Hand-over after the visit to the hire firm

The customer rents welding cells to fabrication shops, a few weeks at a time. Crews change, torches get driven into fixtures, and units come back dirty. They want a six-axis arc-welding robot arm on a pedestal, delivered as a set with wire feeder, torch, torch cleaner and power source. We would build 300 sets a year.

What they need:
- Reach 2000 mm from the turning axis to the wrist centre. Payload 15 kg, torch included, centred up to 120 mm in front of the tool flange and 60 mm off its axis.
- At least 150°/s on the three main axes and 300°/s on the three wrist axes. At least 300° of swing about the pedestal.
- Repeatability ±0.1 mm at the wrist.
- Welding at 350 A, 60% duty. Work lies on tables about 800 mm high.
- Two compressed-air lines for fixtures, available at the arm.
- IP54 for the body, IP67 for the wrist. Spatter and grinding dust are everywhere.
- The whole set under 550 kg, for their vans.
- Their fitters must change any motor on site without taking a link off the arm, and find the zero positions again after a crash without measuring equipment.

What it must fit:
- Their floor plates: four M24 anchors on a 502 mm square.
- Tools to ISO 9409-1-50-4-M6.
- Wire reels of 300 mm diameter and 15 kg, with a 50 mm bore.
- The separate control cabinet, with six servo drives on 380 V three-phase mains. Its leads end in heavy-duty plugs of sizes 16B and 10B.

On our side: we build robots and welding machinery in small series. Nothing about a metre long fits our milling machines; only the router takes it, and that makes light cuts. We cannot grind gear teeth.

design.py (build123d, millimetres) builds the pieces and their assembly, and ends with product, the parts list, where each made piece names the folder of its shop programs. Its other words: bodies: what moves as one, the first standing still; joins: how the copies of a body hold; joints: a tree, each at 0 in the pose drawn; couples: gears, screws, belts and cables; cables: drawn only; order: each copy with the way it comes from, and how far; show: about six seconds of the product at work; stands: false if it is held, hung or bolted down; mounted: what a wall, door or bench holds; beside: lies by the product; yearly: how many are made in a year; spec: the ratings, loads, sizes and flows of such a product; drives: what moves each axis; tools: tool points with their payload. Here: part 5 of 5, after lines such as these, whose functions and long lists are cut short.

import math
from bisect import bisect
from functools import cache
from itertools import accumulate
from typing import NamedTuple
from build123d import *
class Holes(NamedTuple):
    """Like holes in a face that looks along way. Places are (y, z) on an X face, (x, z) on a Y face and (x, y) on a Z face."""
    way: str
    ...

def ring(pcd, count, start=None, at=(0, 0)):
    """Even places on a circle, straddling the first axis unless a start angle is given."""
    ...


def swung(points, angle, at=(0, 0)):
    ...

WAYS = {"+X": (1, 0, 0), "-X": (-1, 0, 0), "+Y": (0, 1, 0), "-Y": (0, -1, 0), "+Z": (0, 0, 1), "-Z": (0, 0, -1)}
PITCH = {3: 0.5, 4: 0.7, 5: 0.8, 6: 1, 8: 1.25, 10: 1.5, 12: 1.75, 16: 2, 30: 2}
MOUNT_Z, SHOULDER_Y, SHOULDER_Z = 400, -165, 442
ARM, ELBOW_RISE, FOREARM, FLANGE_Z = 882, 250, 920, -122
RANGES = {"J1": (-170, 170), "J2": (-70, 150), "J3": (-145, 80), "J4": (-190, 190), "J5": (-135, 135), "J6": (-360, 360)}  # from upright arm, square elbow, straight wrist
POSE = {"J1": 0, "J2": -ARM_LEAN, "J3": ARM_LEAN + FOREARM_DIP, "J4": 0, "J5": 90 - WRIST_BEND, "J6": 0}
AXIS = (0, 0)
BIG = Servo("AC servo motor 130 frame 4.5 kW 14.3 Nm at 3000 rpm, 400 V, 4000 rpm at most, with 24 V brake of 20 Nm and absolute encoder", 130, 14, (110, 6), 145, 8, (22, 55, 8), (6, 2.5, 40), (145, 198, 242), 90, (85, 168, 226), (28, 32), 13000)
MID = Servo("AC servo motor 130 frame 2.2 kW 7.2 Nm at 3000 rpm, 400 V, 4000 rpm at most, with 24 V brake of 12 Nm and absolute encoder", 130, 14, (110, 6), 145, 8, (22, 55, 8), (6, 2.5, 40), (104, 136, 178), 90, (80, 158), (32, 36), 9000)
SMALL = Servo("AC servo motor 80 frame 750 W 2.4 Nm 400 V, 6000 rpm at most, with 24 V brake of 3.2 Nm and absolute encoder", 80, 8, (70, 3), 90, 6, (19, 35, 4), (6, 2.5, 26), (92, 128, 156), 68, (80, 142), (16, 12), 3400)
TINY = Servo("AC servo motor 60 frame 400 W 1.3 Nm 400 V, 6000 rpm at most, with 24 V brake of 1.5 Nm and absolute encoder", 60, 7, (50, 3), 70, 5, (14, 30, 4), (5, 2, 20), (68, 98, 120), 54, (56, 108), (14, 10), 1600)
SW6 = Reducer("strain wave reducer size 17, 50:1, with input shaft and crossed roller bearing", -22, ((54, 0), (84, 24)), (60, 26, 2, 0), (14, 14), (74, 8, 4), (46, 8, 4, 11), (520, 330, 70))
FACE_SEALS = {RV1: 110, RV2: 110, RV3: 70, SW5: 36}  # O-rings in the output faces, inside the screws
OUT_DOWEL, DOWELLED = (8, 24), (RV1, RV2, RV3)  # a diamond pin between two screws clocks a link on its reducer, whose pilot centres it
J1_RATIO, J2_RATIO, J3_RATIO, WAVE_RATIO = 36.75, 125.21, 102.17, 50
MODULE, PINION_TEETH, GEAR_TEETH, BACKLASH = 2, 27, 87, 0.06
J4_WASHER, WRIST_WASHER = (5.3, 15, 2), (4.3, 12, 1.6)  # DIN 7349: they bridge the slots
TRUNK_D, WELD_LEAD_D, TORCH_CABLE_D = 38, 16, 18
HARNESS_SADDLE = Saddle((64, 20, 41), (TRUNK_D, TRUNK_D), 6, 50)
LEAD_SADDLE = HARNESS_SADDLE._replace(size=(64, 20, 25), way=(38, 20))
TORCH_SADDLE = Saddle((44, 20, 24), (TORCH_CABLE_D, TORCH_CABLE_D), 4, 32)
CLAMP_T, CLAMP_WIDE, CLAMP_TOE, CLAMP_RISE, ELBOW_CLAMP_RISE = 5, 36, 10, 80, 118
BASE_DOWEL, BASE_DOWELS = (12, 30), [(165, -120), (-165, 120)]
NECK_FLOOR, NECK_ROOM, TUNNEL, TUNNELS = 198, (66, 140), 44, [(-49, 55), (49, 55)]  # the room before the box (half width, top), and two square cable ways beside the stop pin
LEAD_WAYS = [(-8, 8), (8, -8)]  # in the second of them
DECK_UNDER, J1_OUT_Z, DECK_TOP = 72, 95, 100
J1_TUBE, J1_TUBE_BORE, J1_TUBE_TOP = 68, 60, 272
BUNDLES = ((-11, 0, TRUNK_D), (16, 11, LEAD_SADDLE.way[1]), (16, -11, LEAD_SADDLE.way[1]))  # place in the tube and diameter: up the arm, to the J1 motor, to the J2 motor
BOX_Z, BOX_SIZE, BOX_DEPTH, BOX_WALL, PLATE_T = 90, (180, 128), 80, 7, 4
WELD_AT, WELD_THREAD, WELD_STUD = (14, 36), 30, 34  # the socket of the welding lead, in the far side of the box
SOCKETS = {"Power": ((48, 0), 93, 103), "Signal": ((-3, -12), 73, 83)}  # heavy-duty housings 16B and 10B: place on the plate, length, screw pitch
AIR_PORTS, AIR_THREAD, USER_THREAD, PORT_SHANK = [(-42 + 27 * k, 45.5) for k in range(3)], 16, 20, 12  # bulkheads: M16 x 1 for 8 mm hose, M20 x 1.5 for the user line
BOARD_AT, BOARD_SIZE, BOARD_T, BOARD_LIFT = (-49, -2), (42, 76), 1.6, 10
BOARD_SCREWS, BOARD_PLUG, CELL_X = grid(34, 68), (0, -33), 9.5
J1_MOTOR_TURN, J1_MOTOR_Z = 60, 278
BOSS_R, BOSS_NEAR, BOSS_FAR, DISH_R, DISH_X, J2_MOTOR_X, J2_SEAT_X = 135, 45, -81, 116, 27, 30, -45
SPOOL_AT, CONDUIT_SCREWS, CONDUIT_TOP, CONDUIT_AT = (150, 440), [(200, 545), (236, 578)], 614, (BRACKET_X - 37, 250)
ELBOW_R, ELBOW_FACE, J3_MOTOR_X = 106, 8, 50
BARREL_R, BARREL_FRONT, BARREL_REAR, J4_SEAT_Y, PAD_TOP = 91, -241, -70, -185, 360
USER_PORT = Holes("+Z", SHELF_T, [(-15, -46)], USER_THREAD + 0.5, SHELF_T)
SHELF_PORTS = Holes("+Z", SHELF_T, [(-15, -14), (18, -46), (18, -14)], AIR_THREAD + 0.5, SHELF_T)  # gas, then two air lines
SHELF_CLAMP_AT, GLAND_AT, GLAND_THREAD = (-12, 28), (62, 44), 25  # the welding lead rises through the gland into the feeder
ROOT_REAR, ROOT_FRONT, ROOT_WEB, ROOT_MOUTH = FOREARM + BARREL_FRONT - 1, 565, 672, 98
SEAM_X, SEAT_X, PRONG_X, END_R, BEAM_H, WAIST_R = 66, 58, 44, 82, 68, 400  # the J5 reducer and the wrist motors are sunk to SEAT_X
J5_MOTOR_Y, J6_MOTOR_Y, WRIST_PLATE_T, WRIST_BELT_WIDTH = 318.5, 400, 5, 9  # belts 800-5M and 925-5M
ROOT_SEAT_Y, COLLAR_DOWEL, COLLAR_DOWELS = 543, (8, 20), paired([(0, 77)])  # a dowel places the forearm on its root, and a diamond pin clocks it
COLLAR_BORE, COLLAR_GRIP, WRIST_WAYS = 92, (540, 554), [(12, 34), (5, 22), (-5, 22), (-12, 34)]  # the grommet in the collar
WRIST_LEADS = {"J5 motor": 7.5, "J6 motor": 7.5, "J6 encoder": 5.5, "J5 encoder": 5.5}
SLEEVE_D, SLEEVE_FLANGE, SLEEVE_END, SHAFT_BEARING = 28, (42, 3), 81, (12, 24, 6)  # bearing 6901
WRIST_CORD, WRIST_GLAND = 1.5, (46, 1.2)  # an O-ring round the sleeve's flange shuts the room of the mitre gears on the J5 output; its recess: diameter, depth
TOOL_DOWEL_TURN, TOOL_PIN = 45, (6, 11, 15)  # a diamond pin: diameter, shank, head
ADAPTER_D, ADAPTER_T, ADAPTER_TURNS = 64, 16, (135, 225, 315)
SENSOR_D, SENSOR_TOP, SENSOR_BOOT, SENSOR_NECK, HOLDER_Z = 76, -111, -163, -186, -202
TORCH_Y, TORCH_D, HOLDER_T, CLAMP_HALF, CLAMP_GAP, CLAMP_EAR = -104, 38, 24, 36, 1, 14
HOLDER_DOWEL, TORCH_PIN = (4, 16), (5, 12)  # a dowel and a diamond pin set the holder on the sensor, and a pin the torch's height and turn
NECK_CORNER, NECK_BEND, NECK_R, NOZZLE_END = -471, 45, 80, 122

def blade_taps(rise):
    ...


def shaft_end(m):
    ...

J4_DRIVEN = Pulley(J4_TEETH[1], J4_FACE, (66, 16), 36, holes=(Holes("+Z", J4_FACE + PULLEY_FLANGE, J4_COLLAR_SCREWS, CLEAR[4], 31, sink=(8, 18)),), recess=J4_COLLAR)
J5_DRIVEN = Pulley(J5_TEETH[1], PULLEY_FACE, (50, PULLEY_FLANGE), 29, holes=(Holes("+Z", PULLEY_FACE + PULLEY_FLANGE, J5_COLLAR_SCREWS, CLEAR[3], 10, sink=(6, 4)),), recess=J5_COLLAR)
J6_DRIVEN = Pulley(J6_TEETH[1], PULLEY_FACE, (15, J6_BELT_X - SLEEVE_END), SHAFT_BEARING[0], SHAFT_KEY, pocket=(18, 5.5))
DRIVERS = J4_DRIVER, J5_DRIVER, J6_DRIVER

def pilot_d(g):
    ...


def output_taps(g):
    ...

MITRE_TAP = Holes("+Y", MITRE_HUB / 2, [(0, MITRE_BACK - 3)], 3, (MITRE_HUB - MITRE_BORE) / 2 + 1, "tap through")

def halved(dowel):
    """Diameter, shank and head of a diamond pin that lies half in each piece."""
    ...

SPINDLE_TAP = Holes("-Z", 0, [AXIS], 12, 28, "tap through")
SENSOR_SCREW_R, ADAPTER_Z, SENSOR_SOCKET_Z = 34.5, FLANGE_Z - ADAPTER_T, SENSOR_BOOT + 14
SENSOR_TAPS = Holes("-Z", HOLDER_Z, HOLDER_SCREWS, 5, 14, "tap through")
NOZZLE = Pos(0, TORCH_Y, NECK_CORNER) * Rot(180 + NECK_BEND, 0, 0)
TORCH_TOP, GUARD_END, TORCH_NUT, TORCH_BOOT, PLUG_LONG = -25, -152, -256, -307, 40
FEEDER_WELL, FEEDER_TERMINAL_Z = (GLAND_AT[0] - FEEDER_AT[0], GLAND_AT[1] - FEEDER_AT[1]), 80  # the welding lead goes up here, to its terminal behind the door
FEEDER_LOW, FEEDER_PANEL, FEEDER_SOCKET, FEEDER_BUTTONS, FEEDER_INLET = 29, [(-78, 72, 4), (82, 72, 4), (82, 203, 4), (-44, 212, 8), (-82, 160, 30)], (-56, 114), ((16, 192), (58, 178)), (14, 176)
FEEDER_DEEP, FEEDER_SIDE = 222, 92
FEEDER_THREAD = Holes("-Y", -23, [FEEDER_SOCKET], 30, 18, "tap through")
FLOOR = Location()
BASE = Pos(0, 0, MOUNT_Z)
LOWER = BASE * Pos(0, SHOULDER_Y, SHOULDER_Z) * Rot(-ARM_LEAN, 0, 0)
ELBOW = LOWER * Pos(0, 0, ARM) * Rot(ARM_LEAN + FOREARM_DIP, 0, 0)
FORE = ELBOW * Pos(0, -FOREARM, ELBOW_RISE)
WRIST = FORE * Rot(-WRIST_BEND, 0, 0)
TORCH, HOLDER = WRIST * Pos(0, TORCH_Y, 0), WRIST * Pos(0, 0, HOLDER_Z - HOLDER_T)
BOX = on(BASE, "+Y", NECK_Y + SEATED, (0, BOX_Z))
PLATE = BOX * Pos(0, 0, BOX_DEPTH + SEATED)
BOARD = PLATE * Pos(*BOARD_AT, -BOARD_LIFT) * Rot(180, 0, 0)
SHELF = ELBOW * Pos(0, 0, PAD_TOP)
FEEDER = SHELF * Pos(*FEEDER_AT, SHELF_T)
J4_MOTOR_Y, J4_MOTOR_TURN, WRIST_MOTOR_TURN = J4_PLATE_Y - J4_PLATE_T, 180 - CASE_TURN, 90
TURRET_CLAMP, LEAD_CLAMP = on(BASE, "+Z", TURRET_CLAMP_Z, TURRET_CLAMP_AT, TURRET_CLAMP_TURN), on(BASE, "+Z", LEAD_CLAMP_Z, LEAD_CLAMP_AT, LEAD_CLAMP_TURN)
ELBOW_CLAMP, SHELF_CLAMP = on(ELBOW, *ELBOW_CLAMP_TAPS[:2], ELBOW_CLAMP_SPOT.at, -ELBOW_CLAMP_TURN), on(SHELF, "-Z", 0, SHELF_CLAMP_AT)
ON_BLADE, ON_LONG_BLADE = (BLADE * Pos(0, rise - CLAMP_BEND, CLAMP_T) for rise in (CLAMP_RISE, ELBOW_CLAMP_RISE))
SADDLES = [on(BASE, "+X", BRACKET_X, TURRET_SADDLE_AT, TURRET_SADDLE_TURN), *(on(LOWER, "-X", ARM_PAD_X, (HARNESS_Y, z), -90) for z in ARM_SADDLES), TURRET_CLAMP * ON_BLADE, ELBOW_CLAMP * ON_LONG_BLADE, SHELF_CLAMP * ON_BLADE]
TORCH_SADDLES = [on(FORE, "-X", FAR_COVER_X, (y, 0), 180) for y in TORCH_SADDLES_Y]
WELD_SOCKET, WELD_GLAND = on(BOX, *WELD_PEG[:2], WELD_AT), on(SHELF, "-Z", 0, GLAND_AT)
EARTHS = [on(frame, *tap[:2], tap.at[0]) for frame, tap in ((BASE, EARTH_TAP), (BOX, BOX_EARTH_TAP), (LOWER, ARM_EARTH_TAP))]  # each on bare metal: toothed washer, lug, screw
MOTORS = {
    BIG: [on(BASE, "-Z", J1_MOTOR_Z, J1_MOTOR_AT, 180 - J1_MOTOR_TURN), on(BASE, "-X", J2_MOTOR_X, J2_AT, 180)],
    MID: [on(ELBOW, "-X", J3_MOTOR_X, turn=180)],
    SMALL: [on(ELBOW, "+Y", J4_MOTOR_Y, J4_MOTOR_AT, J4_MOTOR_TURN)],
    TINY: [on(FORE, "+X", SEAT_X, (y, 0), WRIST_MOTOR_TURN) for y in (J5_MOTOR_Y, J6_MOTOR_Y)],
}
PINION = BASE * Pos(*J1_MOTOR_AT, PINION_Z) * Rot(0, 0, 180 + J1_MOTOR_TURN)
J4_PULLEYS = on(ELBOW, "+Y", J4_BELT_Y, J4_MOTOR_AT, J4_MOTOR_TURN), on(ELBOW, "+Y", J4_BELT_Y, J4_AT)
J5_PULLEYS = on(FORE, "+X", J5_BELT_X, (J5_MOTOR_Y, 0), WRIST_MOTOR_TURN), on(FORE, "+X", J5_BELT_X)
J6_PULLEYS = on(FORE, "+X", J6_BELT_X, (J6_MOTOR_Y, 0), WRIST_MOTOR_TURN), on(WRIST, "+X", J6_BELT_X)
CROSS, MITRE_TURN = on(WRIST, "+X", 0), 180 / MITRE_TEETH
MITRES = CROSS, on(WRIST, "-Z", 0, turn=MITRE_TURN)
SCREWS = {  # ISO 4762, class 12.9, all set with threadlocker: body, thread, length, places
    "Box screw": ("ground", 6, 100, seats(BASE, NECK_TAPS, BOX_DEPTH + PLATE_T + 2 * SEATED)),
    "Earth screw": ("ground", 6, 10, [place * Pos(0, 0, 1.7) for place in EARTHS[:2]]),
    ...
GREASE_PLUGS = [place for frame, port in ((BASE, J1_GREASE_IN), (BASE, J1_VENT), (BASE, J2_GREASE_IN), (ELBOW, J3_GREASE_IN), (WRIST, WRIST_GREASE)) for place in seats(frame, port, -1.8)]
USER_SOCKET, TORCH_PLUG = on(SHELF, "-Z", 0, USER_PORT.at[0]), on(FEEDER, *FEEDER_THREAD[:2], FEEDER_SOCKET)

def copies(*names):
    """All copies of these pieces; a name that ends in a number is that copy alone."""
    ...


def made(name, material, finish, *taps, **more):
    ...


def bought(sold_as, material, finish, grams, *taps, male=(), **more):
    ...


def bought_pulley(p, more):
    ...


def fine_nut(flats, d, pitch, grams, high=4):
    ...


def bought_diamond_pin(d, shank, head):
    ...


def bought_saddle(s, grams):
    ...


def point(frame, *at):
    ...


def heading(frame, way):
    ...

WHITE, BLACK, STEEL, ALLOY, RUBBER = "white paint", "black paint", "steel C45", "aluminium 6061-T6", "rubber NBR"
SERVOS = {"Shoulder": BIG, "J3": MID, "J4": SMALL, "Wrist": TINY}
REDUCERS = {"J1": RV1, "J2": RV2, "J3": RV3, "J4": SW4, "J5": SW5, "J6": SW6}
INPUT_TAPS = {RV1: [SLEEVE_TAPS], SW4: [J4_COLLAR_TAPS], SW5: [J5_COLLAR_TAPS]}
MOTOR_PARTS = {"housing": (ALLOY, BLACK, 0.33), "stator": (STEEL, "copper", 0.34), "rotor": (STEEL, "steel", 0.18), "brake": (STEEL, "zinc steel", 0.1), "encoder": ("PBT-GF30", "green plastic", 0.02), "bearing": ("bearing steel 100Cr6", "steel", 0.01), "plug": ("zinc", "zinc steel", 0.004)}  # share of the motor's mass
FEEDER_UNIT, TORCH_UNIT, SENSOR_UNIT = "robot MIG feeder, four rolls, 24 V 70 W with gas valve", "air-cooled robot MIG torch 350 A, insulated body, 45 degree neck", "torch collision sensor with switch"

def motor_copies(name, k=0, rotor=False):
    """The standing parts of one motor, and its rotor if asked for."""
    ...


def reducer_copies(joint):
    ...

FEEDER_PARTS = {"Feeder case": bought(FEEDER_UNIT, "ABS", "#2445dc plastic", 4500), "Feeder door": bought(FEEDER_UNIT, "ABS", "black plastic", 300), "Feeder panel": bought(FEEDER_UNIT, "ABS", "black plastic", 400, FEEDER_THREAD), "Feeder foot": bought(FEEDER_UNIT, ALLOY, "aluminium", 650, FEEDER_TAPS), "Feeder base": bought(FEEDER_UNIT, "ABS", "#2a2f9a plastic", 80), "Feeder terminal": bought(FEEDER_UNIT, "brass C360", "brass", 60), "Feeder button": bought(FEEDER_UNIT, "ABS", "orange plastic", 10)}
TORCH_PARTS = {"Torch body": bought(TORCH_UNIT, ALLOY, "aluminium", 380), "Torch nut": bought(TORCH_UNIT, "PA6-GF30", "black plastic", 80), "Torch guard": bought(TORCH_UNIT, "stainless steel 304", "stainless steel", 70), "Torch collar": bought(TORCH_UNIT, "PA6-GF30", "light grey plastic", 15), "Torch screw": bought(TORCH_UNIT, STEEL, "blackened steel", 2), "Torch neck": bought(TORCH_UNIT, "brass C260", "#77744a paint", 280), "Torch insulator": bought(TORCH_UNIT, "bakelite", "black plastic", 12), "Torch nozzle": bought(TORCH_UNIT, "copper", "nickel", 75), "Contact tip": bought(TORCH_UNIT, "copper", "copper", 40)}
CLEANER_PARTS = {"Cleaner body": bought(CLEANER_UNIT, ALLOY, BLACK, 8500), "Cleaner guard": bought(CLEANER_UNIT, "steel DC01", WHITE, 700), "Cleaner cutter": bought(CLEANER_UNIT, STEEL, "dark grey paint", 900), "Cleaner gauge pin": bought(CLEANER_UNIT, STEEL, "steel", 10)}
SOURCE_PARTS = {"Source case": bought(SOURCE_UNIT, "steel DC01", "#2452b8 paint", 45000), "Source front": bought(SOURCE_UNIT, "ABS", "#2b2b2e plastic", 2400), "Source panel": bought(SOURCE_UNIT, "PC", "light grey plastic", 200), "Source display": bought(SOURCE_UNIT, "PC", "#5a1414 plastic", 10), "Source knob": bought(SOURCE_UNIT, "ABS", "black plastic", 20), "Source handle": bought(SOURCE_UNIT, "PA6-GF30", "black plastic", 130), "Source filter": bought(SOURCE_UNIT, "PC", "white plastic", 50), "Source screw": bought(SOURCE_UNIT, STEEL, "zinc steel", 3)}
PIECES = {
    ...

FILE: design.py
    **made("Clamp bracket", "mild steel S235", BLACK, blade_taps(CLAMP_RISE)), **made("Elbow clamp bracket", "mild steel S235", BLACK, blade_taps(ELBOW_CLAMP_RISE)),
    **{name: {"bought": f"ISO4762 M{d}x{long}"} for name, (_, d, long, _) in SCREWS.items()},
    **{f"{name} motor {part}": bought(m.name, material, "black plastic" if part == "plug" and m.frame < 100 else finish, share * m.grams, *[shaft_end(m)] * (part == "rotor" and m.frame > 100)) for name, m in SERVOS.items() for part, (material, finish, share) in MOTOR_PARTS.items()},
    **{f"{name} motor O-ring": bought(m.name, RUBBER, "black rubber", 1.3) for name, m in SERVOS.items() if m.frame > 100},
    **{f"{joint} reducer case": bought(g.name, STEEL, "blackened steel" if g is SW6 else "steel", g.grams[0]) for joint, g in REDUCERS.items()},
    **{f"{joint} reducer output": bought(g.name, STEEL, "steel", g.grams[1], output_taps(g)) for joint, g in REDUCERS.items()},
    **{f"{joint} reducer input": bought(g.name, STEEL, "steel", g.grams[2], *INPUT_TAPS.get(g, [])) for joint, g in REDUCERS.items()},
    **{f"{joint} reducer O-ring": bought(g.name, RUBBER, "black rubber", pilot_d(g) / 80) for joint, g in REDUCERS.items()},
    **{f"{joint} reducer face ring": bought(g.name, RUBBER, "black rubber", FACE_SEALS[g] / 80) for joint, g in REDUCERS.items() if g in FACE_SEALS},
    **FEEDER_PARTS, **TORCH_PARTS, **CLEANER_PARTS, **SOURCE_PARTS,
    "Sensor body": bought(SENSOR_UNIT, ALLOY, "aluminium", 520), "Sensor boot": bought(SENSOR_UNIT, ALLOY, BLACK, 330, SENSOR_TAPS),
    "Base washer": {"bought": "ISO7089 M16"}, "Base bolt": {"bought": "ISO4017 M16x45"}, "Set screw": {"bought": "ISO4026 M4x6"}, "Gear set screw": {"bought": "ISO4026 M3x6"},
    "Grease plug": {"bought": "ISO4026 M8x10"}, "Hub plug": {"bought": "ISO4026 M12x12"}, "Drain plug": {"bought": "ISO4026 M16x16"},  # set flush, with thread sealant
    "Earth bolt": {"bought": "ISO4017 M8x16"}, "Earth lug": bought("ring terminal M6 for 4 mm2", "copper", "nickel", 0.7),
    "Earth washer": bought("toothed lock washer DIN 6798 A M8", STEEL, "zinc steel", 0.7), "Earth lock washer": bought("toothed lock washer DIN 6798 A M6", STEEL, "zinc steel", 0.35),
    **{name: {"bought": f"ISO2338 {d}x{long}"} for name, (d, long) in {"Base dowel": BASE_DOWEL, "Collar dowel": COLLAR_DOWEL, "Holder dowel": HOLDER_DOWEL, "Torch pin": TORCH_PIN}.items()},
    "Reducer dowel": bought_diamond_pin(*halved(OUT_DOWEL)), "Collar diamond pin": bought_diamond_pin(*halved(COLLAR_DOWEL)), "Holder diamond pin": bought_diamond_pin(*halved(HOLDER_DOWEL)), "Tool dowel": bought_diamond_pin(*TOOL_PIN),
    "Floor anchor": bought("floor anchor M24 with low socket head", STEEL, "zinc steel", 160),
    **{f"J{k} motor pulley": bought_pulley(p, f"with keyway, hub {p.hub[1]:g} long") for k, p in enumerate(DRIVERS, 4)}, "J6 pulley": bought_pulley(J6_DRIVEN, "with keyway"),
    **{f"J{k} pulley": bought_pulley(p, f"with recess {p.recess[0]} H7 and four holes") for k, p in enumerate((J4_DRIVEN, J5_DRIVEN), 4)},
    "Eye bolt": bought("eye bolt DIN 580 M12", STEEL, "blackened steel", 170, male=[(12, 1.75, 20.5)]),
    "Power connector": bought("heavy-duty connector 16B with hood, 40 poles, 500 V 16 A", "aluminium A380", "light grey paint", 700),
    "Signal connector": bought("heavy-duty connector 10B with hood, 42 poles, 250 V 10 A", "aluminium A380", "light grey paint", 520),
    "Air fitting": bought("push-in bulkhead fitting M16 x 1 for 8 mm hose", "brass C360", "nickel", 35, male=[(AIR_THREAD, 1, PORT_SHANK)]),
    "User socket": bought("bulkhead socket M23 with M20 x 1.5 shank, 17 poles, 125 V 9 A", "brass C360", "nickel", 55, male=[(USER_THREAD, 1.5, PORT_SHANK)]),
    "Fitting nut": fine_nut(19, AIR_THREAD, 1, 4), "Socket nut": fine_nut(24, USER_THREAD, 1.5, 6),
    "Torch plug": bought("central plug of a MIG torch cable, 350 A", "PA6-GF30", "black plastic", 110, male=[(FEEDER_THREAD.d, PITCH[FEEDER_THREAD.d], 16)]),
    "Board spacer": bought("hexagon spacer M3 x 10, male and female", "brass C360", "brass", 2, Holes("+Z", BOARD_LIFT, [AXIS], 3, 7), male=[(3, 0.5, PLATE_T)]),
    "Gear bearing outer ring": bought("ball bearing 6816-2RS, 80 x 100 x 10", "bearing steel 100Cr6", "steel", 100), "Gear bearing inner ring": bought("ball bearing 6816-2RS, 80 x 100 x 10", "bearing steel 100Cr6", "steel", 50),
    "Shaft bearing outer ring": {"bought": "BEARING 6901"}, "Shaft bearing inner ring": {"bought": "BEARING 6901"},
    "Pinion washer": bought("shaft end washer 6.6 x 28 x 3", STEEL, "zinc steel", 14), "Shaft end washer": bought("shaft end washer 4.3 x 16 x 1.5", STEEL, "zinc steel", 2),
    "Conduit fitting": bought("insulating wire conduit coupling M16 with lock nut", "PA6-GF30", "black plastic", 5, male=[(16, 2, 10)]), "Conduit nut": bought("insulating wire conduit coupling M16 with lock nut", "PA6-GF30", "black plastic", 2, Holes("+Z", 6, [AXIS], 16, 6)),
    "Spool spindle": bought("braked spindle 50 mm for a 300 mm wire reel", "PA6-GF30", "black plastic", 380, SPINDLE_TAP),
    "J4 lip seal": bought("radial shaft seal 125 x 150 x 12", RUBBER, "black rubber", 70), "V-ring seal": bought("V-ring seal V-35A", RUBBER, "black rubber", 3), "Cover sealant": bought("bead of silicone sealant", "silicone", "black rubber", 2.5),
    "J1 lip seal": bought("radial shaft seal 65 x 85 x 8", RUBBER, "black rubber", 25), "Shaft seal": bought("radial shaft seal 15 x 21 x 3", RUBBER, "black rubber", 1), "Belt cap": bought("sealing cap 62 x 8", RUBBER, "black rubber", 25),
    "Wrist O-ring": {"bought": f"ORING {SLEEVE_FLANGE[0]}x{WRIST_CORD}"},
    "J4 belt": bought("timing belt HTD 530-5M-15", "rubber CR", "black rubber", 30), "J5 belt": bought("timing belt HTD 800-5M-9", "rubber CR", "black rubber", 27), "J6 belt": bought("timing belt HTD 925-5M-9", "rubber CR", "black rubber", 31),
    "Mitre gear": bought("mitre gear module 1.5, 20 teeth, hardened, 10 mm keyed bore", STEEL, "blackened steel", 38, MITRE_TAP),
    "Mitre key": bought("parallel key DIN 6885 A 3 x 3 x 8", STEEL, "steel", 0.5), "Pulley key": bought("parallel key DIN 6885 A 4 x 4 x 8", STEEL, "steel", 0.9),
    "Cover plug": bought("blanking plug 14 mm", "TPE", "black plastic", 1.5), "Wrist plug": bought("blanking plug 10 mm", "TPE", "white plastic", 0.8),

    "Harness saddle": bought_saddle(HARNESS_SADDLE, 32), "Lead saddle": bought_saddle(LEAD_SADDLE, 22), "Torch cable saddle": bought_saddle(TORCH_SADDLE, 18),
    **{f"{name} plate washer": bought("heavy washer DIN 7349, {} x {} x {}".format(*size), STEEL, "zinc steel", grams) for name, size, grams in (("J4", J4_WASHER, 2.4), ("Wrist", WRIST_WASHER, 1.2))},
    "Weld socket": bought("insulated panel inlet for a welding lead, 13 mm bayonet, 400 A", "PA6-GF30", "black plastic", 130, male=[(WELD_THREAD, 1.5, 20)]), "Weld socket nut": fine_nut(36, WELD_THREAD, 1.5, 20, 6),
    "Weld gland": bought("cable gland M25 x 1.5 for 11 to 17 mm", "PA6", "black plastic", 18, male=[(GLAND_THREAD, 1.5, PORT_SHANK)]), "Gland nut": fine_nut(30, GLAND_THREAD, 1.5, 10),
    "Trunk grommet": bought("split cable grommet 44 x 44, one way", RUBBER, "black rubber", 15), "Neck grommet": bought("split cable grommet 44 x 44, two ways", RUBBER, "black rubber", 23), "Collar grommet": bought("split cable grommet 92 mm, four ways", RUBBER, "black rubber", 100),
    "Tube bush": bought("snap-on cable end bush for a grooved 64 mm tube", "PA6", "black plastic", 14),
    "Air filter": bought("air filter and regulator G1/4 with bracket", "aluminium A380", "light grey paint", 260),
}
AIR_FITTINGS, FITTING_NUTS = ((copies(name)[:len(AIR_PORTS)], copies(name)[len(AIR_PORTS):]) for name in ("Air fitting", "Fitting nut"))  # on the base, on the elbow
BODIES = {
    "ground": copies("Pedestal foot"),
    "turret": copies("Turret", "J1 reducer case", "J1 reducer O-ring", "J2 reducer case", "J2 reducer O-ring", "Gear bearing outer ring", "Bracket spacer", "Spool bracket", "Conduit bracket", "Conduit fitting", "Conduit nut", "Spool spindle", "Clamp bracket-1", "Clamp bracket-2", "Lead saddle", "Harness saddle-1", "Harness saddle-4", "J1 lip seal", "Grease plug-1", "Grease plug-2", "Grease plug-3") + motor_copies("Shoulder") + motor_copies("Shoulder", 1),
    "j1 gear": copies("J1 reducer input", "Centre gear", "Gear bearing inner ring"),
    "j1 rotor": copies("Shoulder motor rotor-1", "J1 pinion", "Pinion washer"),
    "lower arm": copies("Lower arm", "J2 reducer output", "J3 reducer output", "J2 reducer face ring", "J3 reducer face ring", "Hub plug", "Shoulder cap", "Elbow cap", "Reducer dowel-2", "Reducer dowel-3", "Harness saddle-2", "Harness saddle-3", "Harness cover", "Earth lug-3", "Earth lock washer-3"),
    "j2 rotor": copies("Shoulder motor rotor-2", "J2 reducer input"),
    "elbow": copies("Elbow housing", "J3 reducer case", "J3 reducer O-ring", "J4 reducer case", "J4 reducer O-ring", "J4 lip seal", "J4 motor plate", "J4 belt", "Belt gasket", "Belt cover", "Grease plug-4", "Belt cap", "J4 plate washer", "Elbow clamp bracket", "Clamp bracket-3", "Harness saddle-5", "Harness saddle-6", "Weld gland", "Gland nut", "Feeder shelf", "Eye bolt", "User socket", "Socket nut", "Torch plug", *AIR_FITTINGS[1], *FITTING_NUTS[1], *FEEDER_PARTS) + motor_copies("J3") + motor_copies("J4"),
    "j3 rotor": copies("J3 motor rotor", "J3 reducer input"),
    "j4 input": copies("J4 reducer input", "J4 pulley"),
    "j4 rotor": copies("J4 motor rotor", "J4 motor pulley", "Set screw-1"),
    "forearm": copies("Forearm root", "Seal ring", "Forearm", "Wrist plate washer", "Torch cable saddle", "J4 reducer output", "J4 cable tube", "J5 reducer case", "J5 reducer O-ring", "Wrist motor plate-1", "Wrist motor plate-2", "J5 belt", "J6 belt", "Cover gasket", "Front cover", "Rear cover", "Cover sealant", "Cover plug", "Motor gasket", "Motor cover", "Collar dowel", "Collar diamond pin", "Collar grommet", "V-ring seal") + motor_copies("Wrist") + motor_copies("Wrist", 1),
    "j5 input": copies("J5 reducer input", "J5 pulley"),
    "j5 rotor": copies("Wrist motor rotor-1", "J5 motor pulley", "Set screw-2"),
    "j6 rotor": copies("Wrist motor rotor-2", "J6 motor pulley", "Set screw-3"),
    "wrist": copies("Wrist housing", "Wrist plug", "Grease plug-5", "Grease plug-6", "J5 reducer output", "J5 reducer face ring", "Shaft sleeve", "Wrist O-ring", "Shaft seal", "Shaft bearing outer ring-1", "Shaft bearing outer ring-2", "J6 reducer case", "J6 reducer O-ring"),
    "cross shaft": copies("Cross shaft", "Bearing spacer", "Shaft bearing inner ring-1", "Shaft bearing inner ring-2", "Mitre key", "Pulley key", "Mitre gear-1", "Gear set screw-1", "J6 pulley", "Shaft end washer"),
    "j6 input": copies("J6 reducer input", "Mitre gear-2", "Gear set screw-2"),
    "flange": copies("J6 reducer output", "Tool flange", "Tool dowel", "Sensor adapter", "Sensor body", "Sensor boot", "Torch holder", "Holder dowel", "Holder diamond pin", "Torch pin", "Torch clamp", *TORCH_PARTS),
}


def hinge(name, carrier, moves, frame, way):
    travel = {"range": [end - POSE[name] for end in RANGES[name]]} if name in RANGES else {}
    return {"name": name, "type": "hinge", "on": carrier, "moves": moves, "at": point(frame, 0, 0, 0), "axis": heading(frame, way), **travel}


def geared(joint, follows, ratio):
    return {"follows": follows, "drive": joint, "ratio": ratio, "between": copies(f"{joint} reducer input", f"{joint} reducer output"), "unit": True}


def drive(joint, motor, k, rated, peak, speed, **more):
    return {"joint": joint, "by": [f"{motor} motor stator-{k}", f"{motor} motor rotor-{k}"], "rated": rated, "peak": peak, "speed": speed, "brake": True, **more}


def put(names, frame=FLOOR, way="+Z", travel=60, **more):
    return {"put": copies(*names) if isinstance(names, list) else [names] if names[0] == "@" else copies(names), "from": heading(frame, way), "travel": travel, **more}


def group(name, first, *steps):
    return {"group": name, "steps": [{"put": copies(*first) if isinstance(first, list) else copies(first)}, *steps]}


def drive_in(name, first=0, count=None):
    """The screws of that name, all along the axis of the first."""
    _, d, long, places = SCREWS[name]
    return put(copies(name)[first:][:count], places[first], "+Z", long + d)


def fitted(name, frame, way, travel, first, *steps):
    """A group that is built aside and then put in."""
    return [group(name, first, *steps), put("@" + name, frame, way, travel)]


# Each belt is looped over the flange of its motor's pulley while the plate is slid in
ORDER = [
    {"put": copies("Pedestal foot")},
    *[put(f"Pedestal side-{k + 1}", Rot(0, 0, 90 * k), (0, -1, 0.3), 100) for k in (0, 3, 2, 1)],
    put("Pedestal top"), put("Floor anchor", travel=30), put("Base dowel", travel=30),
    group("j1 reducer", reducer_copies("J1"), put("Centre gear", travel=50), drive_in("Gear screw"), put(["Gear bearing outer ring", "Gear bearing inner ring"], travel=20), put("Reducer dowel-1", BASE, "-Z", 20)),
    group("swing", "Turret", put("J1 lip seal", BASE, "-Z", 100), put("@j1 reducer", BASE, "-Z", 120), drive_in("J1 case screw")),
    *fitted("foot of the robot", BASE, "+Z", 60, "Base", put("J1 cable tube", BASE, "-Z", 280), put("Tube bush-1", BASE, "-Z", 90), put("Stop pin", travel=130), put("Stop cover", travel=60), put("Drain plug", BASE, "-X", 25), put("@swing", BASE, "+Z", 200), drive_in("J1 output screw")),
    {"put": copies("Tube bush-2"), "path": [[0, 0, 30], [-150, 60, 0]]},
    put(["Clamp bracket-1", "Clamp bracket-2"], travel=340), put("Turret clamp screw", travel=340),
    put("Base washer"), put("Base bolt"), put("Earth washer", BASE, "+X", 20), put("Earth bolt", BASE, "+X", 20),
    put(["Trunk grommet", "Neck grommet"], BOX, travel=80), put("Earth lock washer-1", BOX), put("Earth lug-1", BOX), drive_in("Earth screw", 0, 1),
    put("Box gasket-1", BOX), *fitted("box", BOX, "+Z", 60, "Connector box", put("Weld socket", BOX, "-X"), put("Weld socket nut", BOX, "+X", 40)),
    put("Earth lock washer-2", BOX), put("Earth lug-2", BOX), drive_in("Earth screw", 1), put("Box gasket-2", BOX),
    *fitted("connectors", PLATE, "+Z", 60, "Connector plate", put("Power connector", PLATE), put("Signal connector", PLATE), drive_in("Socket screw"), put(AIR_FITTINGS[0], PLATE), put(FITTING_NUTS[0], PLATE, "-Z", 20), put("Board spacer", PLATE, "-Z"), put("Battery board", BOARD), drive_in("Board screw")),
    drive_in("Box screw"),
    *fitted("j1 motor", BASE, "+Z", 120, motor_copies("Shoulder", 0, True), put("J1 pinion", BASE, "-Z"), put("Pinion washer", BASE, "-Z"), drive_in("Pinion screw")), drive_in("J1 motor screw"),
    put(reducer_copies("J2"), BASE, "-X", 140), drive_in("J2 case screw"),
    put(motor_copies("Shoulder", 1, True), BASE, "+X", 100), drive_in("J2 motor screw"), drive_in("J2 input screw"),
    put("Reducer dowel-2", BASE, "-X", 20), put("Lower arm", BASE, "-X", 80), drive_in("J2 output screw"), put("Hub plug-1", BASE, "-X", 20), put("Shoulder cap", BASE, "-X", 20), drive_in("Cap screw", 0, 4),
    group("j4 motor", motor_copies("J4", 0, True), put("J4 motor pulley", ELBOW, "+Y"), put("Set screw-1", J4_PULLEYS[0], "+Y", 12), put("J4 motor plate", ELBOW, "+Y"), drive_in("J4 motor screw")),
    *fitted("elbow", ELBOW, "+X", 80, "Elbow housing",
            put(reducer_copies("J3"), ELBOW, "-X", 140), drive_in("J3 case screw"), put("Reducer dowel-3", ELBOW, "-X", 20), put(motor_copies("J3", 0, True), ELBOW, "+X", 100), drive_in("J3 motor screw"), drive_in("J3 input screw"),
            put(reducer_copies("J4"), ELBOW, "-Y", 130), drive_in("J4 case screw"), put("J4 lip seal", ELBOW, "-Y", 20), put("J4 pulley", ELBOW, "+Y", 90), drive_in("J4 pulley screw"),
            put("@j4 motor", ELBOW, "-Y", 60), {"put": copies("J4 belt"), "in_place": "wound"}, put("J4 plate washer", ELBOW, "-Y", 10), drive_in("J4 plate screw"), put("Belt cap", ELBOW, "+Y", 20)),
    drive_in("J3 output screw"), put("Hub plug-2", BASE, "-X", 20), put("Elbow cap", BASE, "-X", 20), drive_in("Cap screw", 4),
    *fitted("root", FORE, "-Y", 200, "Forearm root", put("Seal ring", FORE, "+Y", 30), put("J4 cable tube", FORE, "-Y", 310)), drive_in("J4 output screw"),
    put("Belt gasket", ELBOW, "+Y", 20), put("Belt cover", ELBOW, "+Y", 20), drive_in("Belt cover screw"), put("V-ring seal", ELBOW, "+Y", 12),
    put(["Collar dowel", "Collar diamond pin"], FORE, "-Y", 20), *fitted("forearm", FORE, "-Y", 30, "Forearm", put("Collar grommet", FORE, "+Y", 30)), drive_in("Collar screw"),
    put(reducer_copies("J5"), FORE, "+X", 60), drive_in("J5 case screw"),
    group("sleeve", "Shaft sleeve", put("Shaft seal", CROSS, "-Z", 20)),
    group("shaft", "Cross shaft", put(["Shaft bearing outer ring-1", "Shaft bearing inner ring-1"], CROSS, "+Z", 70), put("Bearing spacer", CROSS, "+Z", 70), put("@sleeve", CROSS, "+Z", 70), put(["Shaft bearing outer ring-2", "Shaft bearing inner ring-2"], CROSS, "+Z", 20),
          put("Mitre key", CROSS, "+X", 10), put("Mitre gear-1", CROSS, "-Z", 20), put("Gear set screw-1", MITRES[0], "+Y", 10)),
    put("@shaft", WRIST, "-X", 80), put("Wrist O-ring", WRIST, "-X", 30), put("Wrist housing", WRIST, "-X", 60), drive_in("J5 output screw"), put("Wrist plug", WRIST, "-X", 15),
    *fitted("j6 reducer", WRIST, "-Z", 90, reducer_copies("J6"), put("Mitre gear-2", WRIST, "+Z", 20), put("Gear set screw-2", MITRES[1], "+Y", 10)), drive_in("J6 case screw"),
    put("Pulley key", CROSS, "+X", 8), put("J5 pulley", FORE, "+X", 40), drive_in("J5 pulley screw"),
    *fitted("j5 motor", FORE, "+X", 140, motor_copies("Wrist", 0, True), put("J5 motor pulley", FORE, "+X"), put("Set screw-2", J5_PULLEYS[0], "+Y", 12), put("Wrist motor plate-1", FORE, "+X"), drive_in("J5 motor screw")),
    {"put": copies("J5 belt"), "in_place": "wound"},
    put("J6 pulley", FORE, "+X", 20), put("Shaft end washer", FORE, "+X", 20), drive_in("Shaft end screw"),
    *fitted("j6 motor", FORE, "+X", 140, motor_copies("Wrist", 1, True), put("J6 motor pulley", FORE, "+X"), put("Set screw-3", J6_PULLEYS[0], "+Y", 12), put("Wrist motor plate-2", FORE, "+X"), drive_in("J6 motor screw")),
    {"put": copies("J6 belt"), "in_place": "wound"}, put("Wrist plate washer", FORE, "+X", 40), drive_in("Wrist plate screw"),
    put("Cover gasket", FORE, "+X"), put("Front cover", FORE, "+X"), put("Rear cover", FORE, "+X"), drive_in("Side cover screw"), {"put": copies("Cover sealant"), "in_place": "poured"}, put("Cover plug", FORE, "+X", 10),
    put("Motor gasket", FORE, "-X", 20), put("Motor cover", FORE, "-X", 20), drive_in("Motor cover screw"), put("Torch cable saddle", FORE, "-X", 30), drive_in("Torch saddle screw"),
    *fitted("tool flange", WRIST, "-Z", 20, "Tool flange", put("Tool dowel", WRIST, "-Z", 20)), drive_in("Flange screw"), put("Sensor adapter", WRIST, "-Z", 20), drive_in("Adapter screw"),
    put(["Sensor body", "Sensor boot"], WRIST, "-Z", 40), *[drive_in("Sensor screw", k, 1) for k in range(len(ADAPTER_TURNS))],
    *fitted("holder", WRIST, "-Z", 20, "Torch holder", put(["Holder dowel", "Holder diamond pin"], WRIST, "+Z", 20), put("Torch pin", WRIST, "-Y", 40)), drive_in("Holder screw"), put(list(TORCH_PARTS), WRIST, "-Y", 40), put("Torch clamp", WRIST, "-Y", 40), drive_in("Clamp screw"),
    put("Feeder shelf", ELBOW), drive_in("Shelf screw"), put("Eye bolt", ELBOW, "+Z", 30), put(["User socket", "Weld gland", *AIR_FITTINGS[1]], ELBOW, "-Z", 14), put(["Socket nut", "Gland nut", *FITTING_NUTS[1]], ELBOW, "+Z", 12), put(list(FEEDER_PARTS), ELBOW), drive_in("Feeder screw"), put("Torch plug", ELBOW, "-Y", 25),
    *[put(f"Grease plug-{k + 1}", place, "+Z", 14) for k, place in enumerate(GREASE_PLUGS)],
    put("Harness saddle-4", SADDLES[3], travel=45), drive_in("Turret saddle screw", 2), put("Lead saddle", LEAD_CLAMP * ON_BLADE, travel=30), drive_in("Lead saddle screw"),
    put("Elbow clamp bracket", ELBOW_CLAMP, travel=100), drive_in("Elbow clamp screw"), put("Harness saddle-5", SADDLES[4], travel=45), drive_in("Elbow saddle screw", 0, 2),
    put("Clamp bracket-3", SHELF_CLAMP, travel=12), drive_in("Shelf clamp screw"), put("Harness saddle-6", SADDLES[5], travel=45), drive_in("Elbow saddle screw", 2), put("Bracket spacer", BASE, "-X"),
    *fitted("brackets", BASE, "-X", 40, "Spool bracket", put("Conduit bracket", BASE, "-X"), drive_in("Conduit bracket screw"), put("Spool spindle", BASE, "-X"), drive_in("Spindle screw"), put("Conduit fitting", travel=20), put("Conduit nut", BASE, "-Z", 20), put("Harness saddle-1", BASE, "+X"), drive_in("Turret saddle screw", 0, 2)), drive_in("Bracket screw"),
    put("Earth lock washer-3", BASE, "-X"), put("Earth lug-3", BASE, "-X"), drive_in("Arm earth screw"), put(["Harness saddle-2", "Harness saddle-3"], BASE, "-X"), put("Harness cover", BASE, "-X"), drive_in("Arm saddle screw"),
    put("Post foot"), put("Post"), put("Post table"), put("Spatter tray", FLOOR, "+X"), put("Tray screw", FLOOR, "+X", 100), put("Air filter", FLOOR, "-Y"), drive_in("Filter screw"), put(list(CLEANER_PARTS)),
    *[{"put": copies("Cleaner screw")[k:k + 2], "path": [[0, 0, 24], [0, side * 60, 0]]} for k, side in ((0, 1), (2, -1))],
    put(list(SOURCE_PARTS)),
]


def run(body, frame, *points):
    """Points of a cable's way; a fourth entry is its direction there."""
    return [(body, (frame * Pos(*p[:3])).position, Vector(heading(frame, p[3])) if p[3:] else None) for p in points]


def aimed(points):
    ways = [(b[1] - a[1]).normalized() for a, b in zip(points, points[1:])]
    return [(body, at, way or (before + after).normalized()) for (body, at, way), before, after in zip(points, ways[:1] + ways, ways + ways[-1:])]


def lane(points, r, angle):
    """The way of one cable of a bundle, r from its middle."""
    side, out = Vector(1, 0, 0), []
    for body, at, way in aimed(points):
        side = (side - way * side.dot(way)).normalized()
        out.append((body, at + (side * math.cos(math.radians(angle)) + way.cross(side) * math.sin(math.radians(angle))) * r, way))
    return out


def cable(d, *legs, finish="black rubber"):
    return {"d": d, "finish": finish, "through": [[body, [round(v, 2) for v in at], [round(v, 4) for v in way]] for body, at, way in aimed([p for leg in legs for p in leg])]}


def pole(name, k):
    """Where a cable leaves the back of a connector."""
    x, y = SOCKETS[name][0]
    return run("ground", PLATE, (x + 8 * (-1) ** k, y - 27 + 7.5 * k, -20, "-Z"))


def plug(body, m, k, i):
    return run(body, MOTORS[m][k], (0, -m.frame / 2 - m.plug[1], -m.plugs[i], "+Y"))


def up_j1(bundle):
    """Through the neck of the base, down under its deck, and up into the tube on a radius of 50."""
    (x, y, _), (x0, z0), r, top = BUNDLES[bundle], [TUNNELS[0], *swung(LEAD_WAYS, 0, TUNNELS[1])][bundle], 50, DECK_UNDER - 6
    (u, v), = swung([(0, 1)], (15, -10, -45)[bundle])
    bend = [(x + u * r * (1 - c), y + v * r * (1 - c), top - r * s, (-u * s, -v * s, c)) for c, s in ring(2, 8, 0)[2::-1]]
    return run("ground", BASE, (x0, NECK_FLOOR + 2, z0, "-Y"), (x0, NECK_FLOOR - 33, z0, "-Y"), *bend, (x, y, J1_TUBE_TOP, "+Z"))


def in_saddle(body, place, s=HARNESS_SADDLE, across=0):
    return run(body, place, *[(end * s.size[1] / 2, across, s.way[1] / 2, "+X") for end in (-1, 1)])


J1_LEADS = up_j1(1) + run("turret", BASE, (40, 2, 324)) + in_saddle("turret", LEAD_CLAMP * ON_BLADE, LEAD_SADDLE, 9) + run("turret", BASE, (184, -22, 326), (206, -12, 330))
J2_LEADS = up_j1(2) + run("turret", BASE, (38, -12, 308)) + in_saddle("turret", LEAD_CLAMP * ON_BLADE, LEAD_SADDLE, -9) + run("turret", BASE, (156, -46, 302))
# The harness crosses the axes of J2 and J3 outside the arm, clear of the hubs, so that it only bends there and never winds on
#   J2: 520 mm between two saddles that are 278 to 495 apart over the range, bent to R85 at least; J3: 440 mm between clamps 261 to 411 apart, R74 at least
TO_ARM = (up_j1(0) + run("turret", BASE, (-28, 6, 318)) + in_saddle("turret", SADDLES[3]) + run("turret", BASE, (-156, 62, 324), (-202, 34, 310))
          + in_saddle("turret", SADDLES[0]) + run("turret", LOWER, (-211, 104, -32)) + run("lower arm", LOWER, (-209, 20, -14), (-209, -42, 45), (-209, -58, 129), (-207, -43, 215)) + in_saddle("lower arm", SADDLES[1]))
TRUNK = (TO_ARM + in_saddle("lower arm", SADDLES[2]) + run("lower arm", LOWER, (-200, -10, 670), (-198, 26, 734), (-196, 42, 804)) + run("elbow", LOWER, (-195, 13, 870), (-194, -50, 906))
         + in_saddle("elbow", SADDLES[4]) + run("elbow", ELBOW, (-188, -78, 176), (-164, -58, 234), (-124, -14, 268), (-74, 20, 279)) + in_saddle("elbow", SADDLES[5]))
TRUNK_LINES = {"Gas": 8, "Air 2": 8, "User": 9, "Air 1": 8, "Earth": 4.5, **WRIST_LEADS, "J3 motor": 9, "J3 encoder": 6, "J4 motor": 7, "J4 encoder": 6}  # round the welding lead
ARC = run("elbow", ELBOW, (32, 30, 200), (30, 96, 140), (70, 128, 90), (72, 136, 20))
UP_J4 = run("elbow", ELBOW, (0, BARREL_REAR - 4, ELBOW_RISE, "-Y")) + run("forearm", FORE, (0, ROOT_WEB + 150, 0, "-Y"), (0, ROOT_WEB - 10, 0, "-Y"))


def in_trunk(name, way=TRUNK):
    sizes, k = list(TRUNK_LINES.values()), list(TRUNK_LINES).index(name)
    return lane(way, (TRUNK_D - sizes[k]) / 2, 360 * (sum(sizes[:k]) + sizes[k] / 2) / sum(sizes))


def in_collar(at):
    return run("forearm", FORE, *[(at[0], y, at[1], "-Y") for y in (COLLAR_GRIP[1] + 2, COLLAR_GRIP[0] - 2)])


def shifted(points, frame, *by):
    return [(body, at + Vector(heading(frame, by)), way) for body, at, way in points]


def shoulder_leads():
    for i, (d, r, angle) in enumerate(((6, 7, 40), (12, 4, 180), (7, 6.5, 320))):
        rise, x = J1_MOTOR_Z + BIG.plugs[i], J2_MOTOR_X + BIG.plugs[i]
        yield cable(d, pole("Power" if i < 2 else "Signal", i), lane(J1_LEADS, r, angle), run("turret", BASE, *([(202, 22, rise + 7)], [(240, 36, rise - 86), (244, 40, rise - 36), (196, 24, rise)], [(210, 18, rise - 56, "+Z")])[i]), plug("turret", BIG, 0, i))
        yield cable(d, pole("Power" if i < 2 else "Signal", i + 2 - i // 2 * 3), lane(J2_LEADS, r, angle), run("turret", BASE, (0.6 * x + 76, SHOULDER_Y + 53, 270)), plug("turret", BIG, 1, i))


def elbow_leads():
    for i, (name, socket) in enumerate((("J3 motor", "Power"), ("J3 encoder", "Signal"))):
        x = J3_MOTOR_X + MID.plugs[i]
        yield cable(TRUNK_LINES[name], pole(socket, 4 - i), in_trunk(name), lane(ARC, 6, 90 * i), run("elbow", ELBOW, (0.5 * x + 30, 116, -56), (x - 10, 84, -108), (x - 4, 40, -144, "-Y")), plug("elbow", MID, 0, i))
    for i, (name, socket) in enumerate((("J4 motor", "Power"), ("J4 encoder", "Signal"))):
        yield cable(TRUNK_LINES[name], pole(socket, 5 - i), in_trunk(name), lane(ARC, 6, 180 + 90 * i), run("elbow", ELBOW, (60 + 9 * i, 116, -40), (56 + 9 * i, 66, -74), (58 + 9 * i, -10, -80), (60 + 9 * i, -84, -56), (78 + 9 * i, -140, 2), (92, J4_MOTOR_Y - SMALL.plugs[i] + 32, 16)), plug("elbow", SMALL, 0, i))


def wrist_leads():
    for n, (name, (k, i)) in enumerate(zip(WRIST_LEADS, ((0, 0), (1, 0), (1, 1), (0, 1)))):
        x, y = SEAT_X - TINY.plugs[i], (J5_MOTOR_Y, J6_MOTOR_Y)[k] + TINY.frame / 2 + TINY.plug[1] / 2
        across, up = swung([(7, 0)], 45 + 90 * n)[0]
        inside = in_collar(WRIST_WAYS[n]) + run("forearm", FORE, *[(0.8 * x, 440, 44), (0.9 * x, y + 32, 44)] * (k == 0), *[(0.85 * x, y + 30, 34)] * k, (x + 8 * i, y, TINY.plug[0] / 2, "-Z"))
        yield cable(WRIST_LEADS[name], pole(("Power", "Signal")[i], 6 + k), in_trunk(name), shifted(run("elbow", ELBOW, (22, 4, ELBOW_RISE + 12), (28, -18, ELBOW_RISE)) + UP_J4, FORE, across, 0, up), inside)


def user_lines():
    starts = [pole("Signal", 5)] + [run("ground", PLATE, (*at, PLATE_T - PORT_SHANK, "-Z")) for at in AIR_PORTS]
    bends = {"User": [(22, 2, -68), (13, -36, -54)], "Gas": [(22, 14, -68), (9, -18, -46)], "Air 1": [(22, 2, -80), (30, -30, -68)], "Air 2": [(24, 14, -76), (34, -10, -60)]}
    for (name, bend), start, at in zip(bends.items(), starts, USER_PORT.at + SHELF_PORTS.at):
        yield cable(TRUNK_LINES[name], start, in_trunk(name), run("elbow", SHELF, *bend, (*at, -16 if name == "User" else -20, "+Z")))


def lug(body, k, way):
    return run(body, EARTHS[k], (*(5 * v for v in WAYS[way][:2]), 1.7, "-Z"))


# Supply, all from the cabinet (not drawn), which fuses each rail, through the two connectors on the base:
#   motor bus 540 V from three-phase 380 V mains, one servo drive a motor: J1 and J2 10 A (30 A peak) on 4 x 4 mm2 and two poles of 16 A a phase, J3 5 A (15 A) on 4 x 1.5 mm2,
#     J4 2.3 A (7 A) and J5 and J6 1.5 A (4.5 A) on 4 x 0.75 mm2, one pole a phase; at 170 degrees a second the J2 motor needs 307 V of the 380
#   earth: a core to each motor's frame and, through its bare seat, to the link that carries it; leads of 4 mm2 to lugs on the base, the connector box and the lower arm; the bolt outside for the cell's bonding
#   brakes 24 V 4 A, one relay output each: J1 and J2 on leads of their own, J3 to J6 on two more cores of the motor's lead
#   encoders 5 V 1 A, each on the serial input of its drive; 3.6 V from the battery board, by way of the signal connector, while the power is off
#   user line, 16 cores, on poles of 9 A: feeder motor 24 V 4 A (12 A peak) from the power source's feed drive, on two pairs of 1 mm2;
#     24 V 1 A for its encoder, the gas valve and the collision sensor, whose pair runs in the torch cable to a stop input
#   stop buttons on cabinet and pendant, two channels: they open the drives' contactors and drop the brake relays
#   three lines of 8 mm from the base to the elbow: one takes the shielding gas to the feeder's valve, and two are free for air at 6 bar
#   welding current 350 A at 60% duty: from an insulated 400 A inlet on the connector box by a lead of 70 mm2, the core of the trunk, through a gland in the shelf to the feeder's terminal, and on by the torch cable
# The floor leads to that inlet and to the work, and the mains, signal and air lines of power source and cleaner are laid on site; they are left out
GREEN = "#7fae2b plastic"
CABLES = [
    *shoulder_leads(), *elbow_leads(), *wrist_leads(), *user_lines(),
    cable(WELD_LEAD_D, run("ground", WELD_SOCKET, (0, 8, -WELD_STUD, (0.3, 1, 0))), TRUNK, run("elbow", ELBOW, (44, 39, 296)), run("elbow", WELD_GLAND, (0, 0, 24, "-Z")), run("elbow", FEEDER, (*FEEDER_WELL, FEEDER_TERMINAL_Z, "+Z"))),  # welding lead
    cable(4, run("ground", BOARD, (*BOARD_PLUG, BOARD_T + 7, "+Z"), (16, -26, 40)), run("ground", PLATE, (SOCKETS["Signal"][0][0] - 10, 16, -20, "+Z"))),  # battery lead
    cable(4.5, pole("Power", 8), run("ground", BOX, (8, 2, 32), (-46, -12, 20)), lug("ground", 0, "+X"), finish=GREEN),  # earth lead
    cable(4.5, pole("Power", 9), run("ground", BOX, (20, 46, 50), (22, 18, 70)), run("ground", EARTHS[1], (-6, 0, 1.7, "+X")), finish=GREEN),  # bond of the connector box
    cable(TRUNK_LINES["Earth"], run("ground", EARTHS[0], (0, 5, 1.7, "+Z")), run("ground", BOX, (-70, 14, 13), (-62, 26, 2)), in_trunk("Earth", TO_ARM), run("lower arm", EARTHS[2], (6, -5, 10)), lug("lower arm", 2, "-Y"), finish=GREEN),  # bond of the lower arm
    cable(8, run("elbow", SHELF, (*USER_PORT.at[0], PORT_SHANK, "+Z")), run("elbow", FEEDER, (-46, -50, 48), (-4, 4, 22, "+Y"))),  # feeder lead
    cable(8, run("elbow", SHELF, (*SHELF_PORTS.at[0], PORT_SHANK, "+Z")), run("elbow", FEEDER, (-52, 0, 54, "+Y"))),  # gas hose
    # The torch cable (current, gas, wire liner) lies in two saddles on the far side of the forearm. Behind them a bow of 850 mm takes the turn of J4; before them an arch of 480 mm
    # rises outside the swing of the wrist and takes J5 and J6
    cable(TORCH_CABLE_D, run("elbow", TORCH_PLUG, (0, 0, PLUG_LONG, "+Z")), run("elbow", FORE, (-34, 800, 202), (-126, 784, 118), (-238, 784, 12)),
          run("forearm", FORE, (-302, 700, -42), (-256, 586, -28), (-128, 518, -4)), *(in_saddle("forearm", place, TORCH_SADDLE) for place in TORCH_SADDLES[::-1]), run("forearm", FORE, (-80, 214, 14), (-66, 159, 64), (-54, 130, 102), (-32, 69, 127)),
          run("wrist", WRIST, (-12, -76, 95), (-2, -98, 26)), run("flange", TORCH, (0, 0, TORCH_TOP + 4, "-Z"), (0, 0, GUARD_END, "-Z"))),
    cable(4, run("flange", WRIST, (0, -SENSOR_D / 2 - 8, SENSOR_SOCKET_Z, "-Y"), (0, TORCH_Y + 22, GUARD_END - 12, "-Y"))),  # sensor lead
    # The wire conduit is 2.4 m long, which reaches the feeder with its bends in every pose of J2 and J3
    cable(11, run("turret", BASE, (*CONDUIT_AT, CONDUIT_TOP + 8, (0, 0.5, 1))), run("lower arm", FLOOR, (-355, 550, 1180), (-440, 895, 1380), (-435, 1150, 1660)),
          run("elbow", FLOOR, (-295, 1165, 1955), (-125, 900, 2150), (0, 610, 2205)), run("elbow", FEEDER, (FEEDER_INLET[0], FEEDER_DEEP + 14, FEEDER_INLET[1], "-Y")), finish="#3a6ea5 plastic"),
]

product = {
    "name": "Six-axis arc-welding robot with pedestal, wire feeder, torch, torch cleaner and power source",
    "yearly": 300,
    "pieces": PIECES,
    "bodies": {name: parts + copies(*(screw for screw, row in SCREWS.items() if row[0] == name)) for name, parts in BODIES.items()},
    "joins": [
        *[[f"Pedestal side-{k + 1}", other, "weld"] for k in range(4) for other in ("Pedestal foot-1", "Pedestal top-1", f"Pedestal side-{(k + 1) % 4 + 1}")],
        ["Post-1", "Post foot-1", "weld"], ["Post-1", "Post table-1", "weld"],
        *[[*copies(a, b), "press"] for a, b in (
            ("J1 cable tube", "Base"), ("J4 cable tube", "Forearm root"), ("J4 lip seal", "Elbow housing"), ("Gear bearing inner ring", "J1 reducer input"),
            ("V-ring seal", "J4 cable tube"), ("Tool dowel", "Tool flange"), ("Cover plug", "Front cover"),
            ("Seal ring", "Forearm root"), ("Stop cover", "Stop pin"), ("Trunk grommet", "Base"), ("Neck grommet", "Base"), ("Collar grommet", "Forearm"),
            ("J1 lip seal", "Turret"), ("Shaft seal", "Shaft sleeve"), ("Belt cap", "Elbow housing"), ("Stop pin", "Base"), ("Torch pin", "Torch holder"))],
        *[[dowel, seat, "press"] for name, seat in (("Base dowel", "Pedestal top-1"), ("Collar dowel", "Forearm root-1"), ("Collar diamond pin", "Forearm root-1"), ("Holder dowel", "Torch holder-1"), ("Holder diamond pin", "Torch holder-1")) for dowel in copies(name)],
        *[[f"Reducer dowel-{k}", f"J{k} reducer output-1", "press"] for k in (1, 2, 3)],
        *[[f"Tube bush-{k}", "J1 cable tube-1", "snap"] for k in (1, 2)],
        ["Cover sealant-1", "Front cover-1", "glue"], ["Cover sealant-1", "Rear cover-1", "glue"],
        *[[plug, "Wrist housing-1", "press"] for plug in copies("Wrist plug")],
        *[[f"Shaft bearing outer ring-{k}", "Shaft sleeve-1", "press"] for k in (1, 2)],
        *[[f"Shaft bearing inner ring-{k}", "Cross shaft-1", "press"] for k in (1, 2)],  # the k5 seats of all inner rings are drawn at their nominal size
        ["Torch body-1", "Torch clamp-1", "clamp"],
    ],
    "joints": [
        hinge("J1", "ground", "turret", BASE, "+Z"), hinge("J2", "turret", "lower arm", LOWER, "+X"), hinge("J3", "lower arm", "elbow", ELBOW, "+X"),
        hinge("J4", "elbow", "forearm", FORE, "-Y"), hinge("J5", "forearm", "wrist", FORE, "+X"), hinge("J6", "wrist", "flange", WRIST, "-Z"),
        hinge("J1 gear", "turret", "j1 gear", BASE, "+Z"), hinge("J1 rotor", "turret", "j1 rotor", PINION, "+Z"),
        hinge("J2 rotor", "turret", "j2 rotor", LOWER, "+X"), hinge("J3 rotor", "elbow", "j3 rotor", ELBOW, "+X"),
        hinge("J4 input", "elbow", "j4 input", J4_PULLEYS[1], "-Z"), hinge("J4 rotor", "elbow", "j4 rotor", J4_PULLEYS[0], "-Z"),
        hinge("J5 input", "forearm", "j5 input", FORE, "+X"), hinge("J5 rotor", "forearm", "j5 rotor", MOTORS[TINY][0], "+Z"),
        hinge("J6 input", "wrist", "j6 input", WRIST, "-Z"), hinge("Cross shaft", "wrist", "cross shaft", WRIST, "+X"), hinge("J6 rotor", "forearm", "j6 rotor", MOTORS[TINY][1], "+Z"),
    ],

    "couples": [
        geared("J1", "J1 gear", J1_RATIO), {"follows": "J1 rotor", "drive": "J1 gear", "ratio": -GEAR_TEETH / PINION_TEETH, "between": copies("J1 pinion", "Centre gear")},
        geared("J2", "J2 rotor", J2_RATIO), geared("J3", "J3 rotor", -J3_RATIO),
        geared("J4", "J4 input", -WAVE_RATIO), {"follows": "J4 rotor", "drive": "J4 input", "between": copies("J4 motor pulley", "J4 pulley"), "belt": "J4 belt-1"},
        geared("J5", "J5 input", -WAVE_RATIO), {"follows": "J5 rotor", "drive": "J5 input", "between": copies("J5 motor pulley", "J5 pulley"), "belt": "J5 belt-1"},
        geared("J6", "J6 input", -WAVE_RATIO), {"follows": "Cross shaft", "drive": "J6 input", "ratio": -1, "between": ["Mitre gear-1", "Mitre gear-2"]},
        {"follows": "J6 rotor", "drive": "Cross shaft", "between": copies("J6 motor pulley", "J6 pulley"), "belt": "J6 belt-1"},
    ],
    # The peaks are for emergency stops, which the main bearings bear (J1: 5350 of 7840 N m; J4: 980 N m, a quarter of its static rating). In work the controller sets the ramps of all axes
    # together by the load that it carries. With 15 kg, J1 and J2 at 4 and J3 at 8 rad/s2 at once put 3020 N m on the J1 bearing and 560 on that of J4, under their running moments of 3920
    # and 580, and ask 2540 N m of J2 and 860 of J3; with the torch alone, 6, 7 and 14 rad/s2 give 3100 and 410 N m
    "drives": [
        drive("J1", "Shoulder", 1, 1170, 2900, 170), drive("J2", "Shoulder", 2, 1430, 4000, 170), drive("J3", "J3", 1, 585, 1500, 200),
        drive("J4", "J4", 1, 99, 281, 350), drive("J5", "Wrist", 1, 51, 127, 350), drive("J6", "Wrist", 2, 21, 44, 540, **{"with": "J5"}),
    ],
    "tools": [{"on": "Tool flange-1", "at": point(WRIST, 0, 0, FLANGE_Z), "payload_kg": 15}],
    "cables": CABLES,
    "order": ORDER,
    "show": [
        {"move": {"J1": -35, "J2": 50, "J3": -25, "J5": 10}, "seconds": 1.2},
        {"move": {"J1": 20, "J2": 62, "J3": -32, "J4": -25, "J5": 20, "J6": 50}, "seconds": 2, "steady": True},
        {"move": {"J1": 45, "J2": 20, "J3": -45, "J4": -100, "J5": -60, "J6": 60}, "seconds": 1.2},
        {"move": {"J1": -20, "J2": 10, "J3": -30, "J4": 100, "J5": -75, "J6": 130}, "seconds": 1.2},
        {"move": {"J1": 0, "J2": 0, "J3": 0, "J4": 0, "J5": 0, "J6": 0}, "seconds": 1},
    ],
    "stands": False,
    "mounted": copies("Pedestal foot", "Floor anchor", "Post foot"),
    "beside": copies(*SOURCE_PARTS, *CLEANER_PARTS, "Cleaner screw", "Post foot", "Post", "Post table", "Spatter tray", "Tray screw", "Air filter", "Filter screw"),
    # 295 kg of robot; pedestal 85, feeder 6, torch 3, power source 48 and cleaner 22 are estimates
    "spec": {"grams": 459000, "mates": [["Tool flange-1", "PCD 50"]],
             "flows": [{"of": "shielding gas", "bar": 0.5, "in": point(TORCH, 0, 0, GUARD_END - 3), "out": point(WRIST * NOZZLE, 6, 0, NOZZLE_END - 3), "bore": 2}]},
}
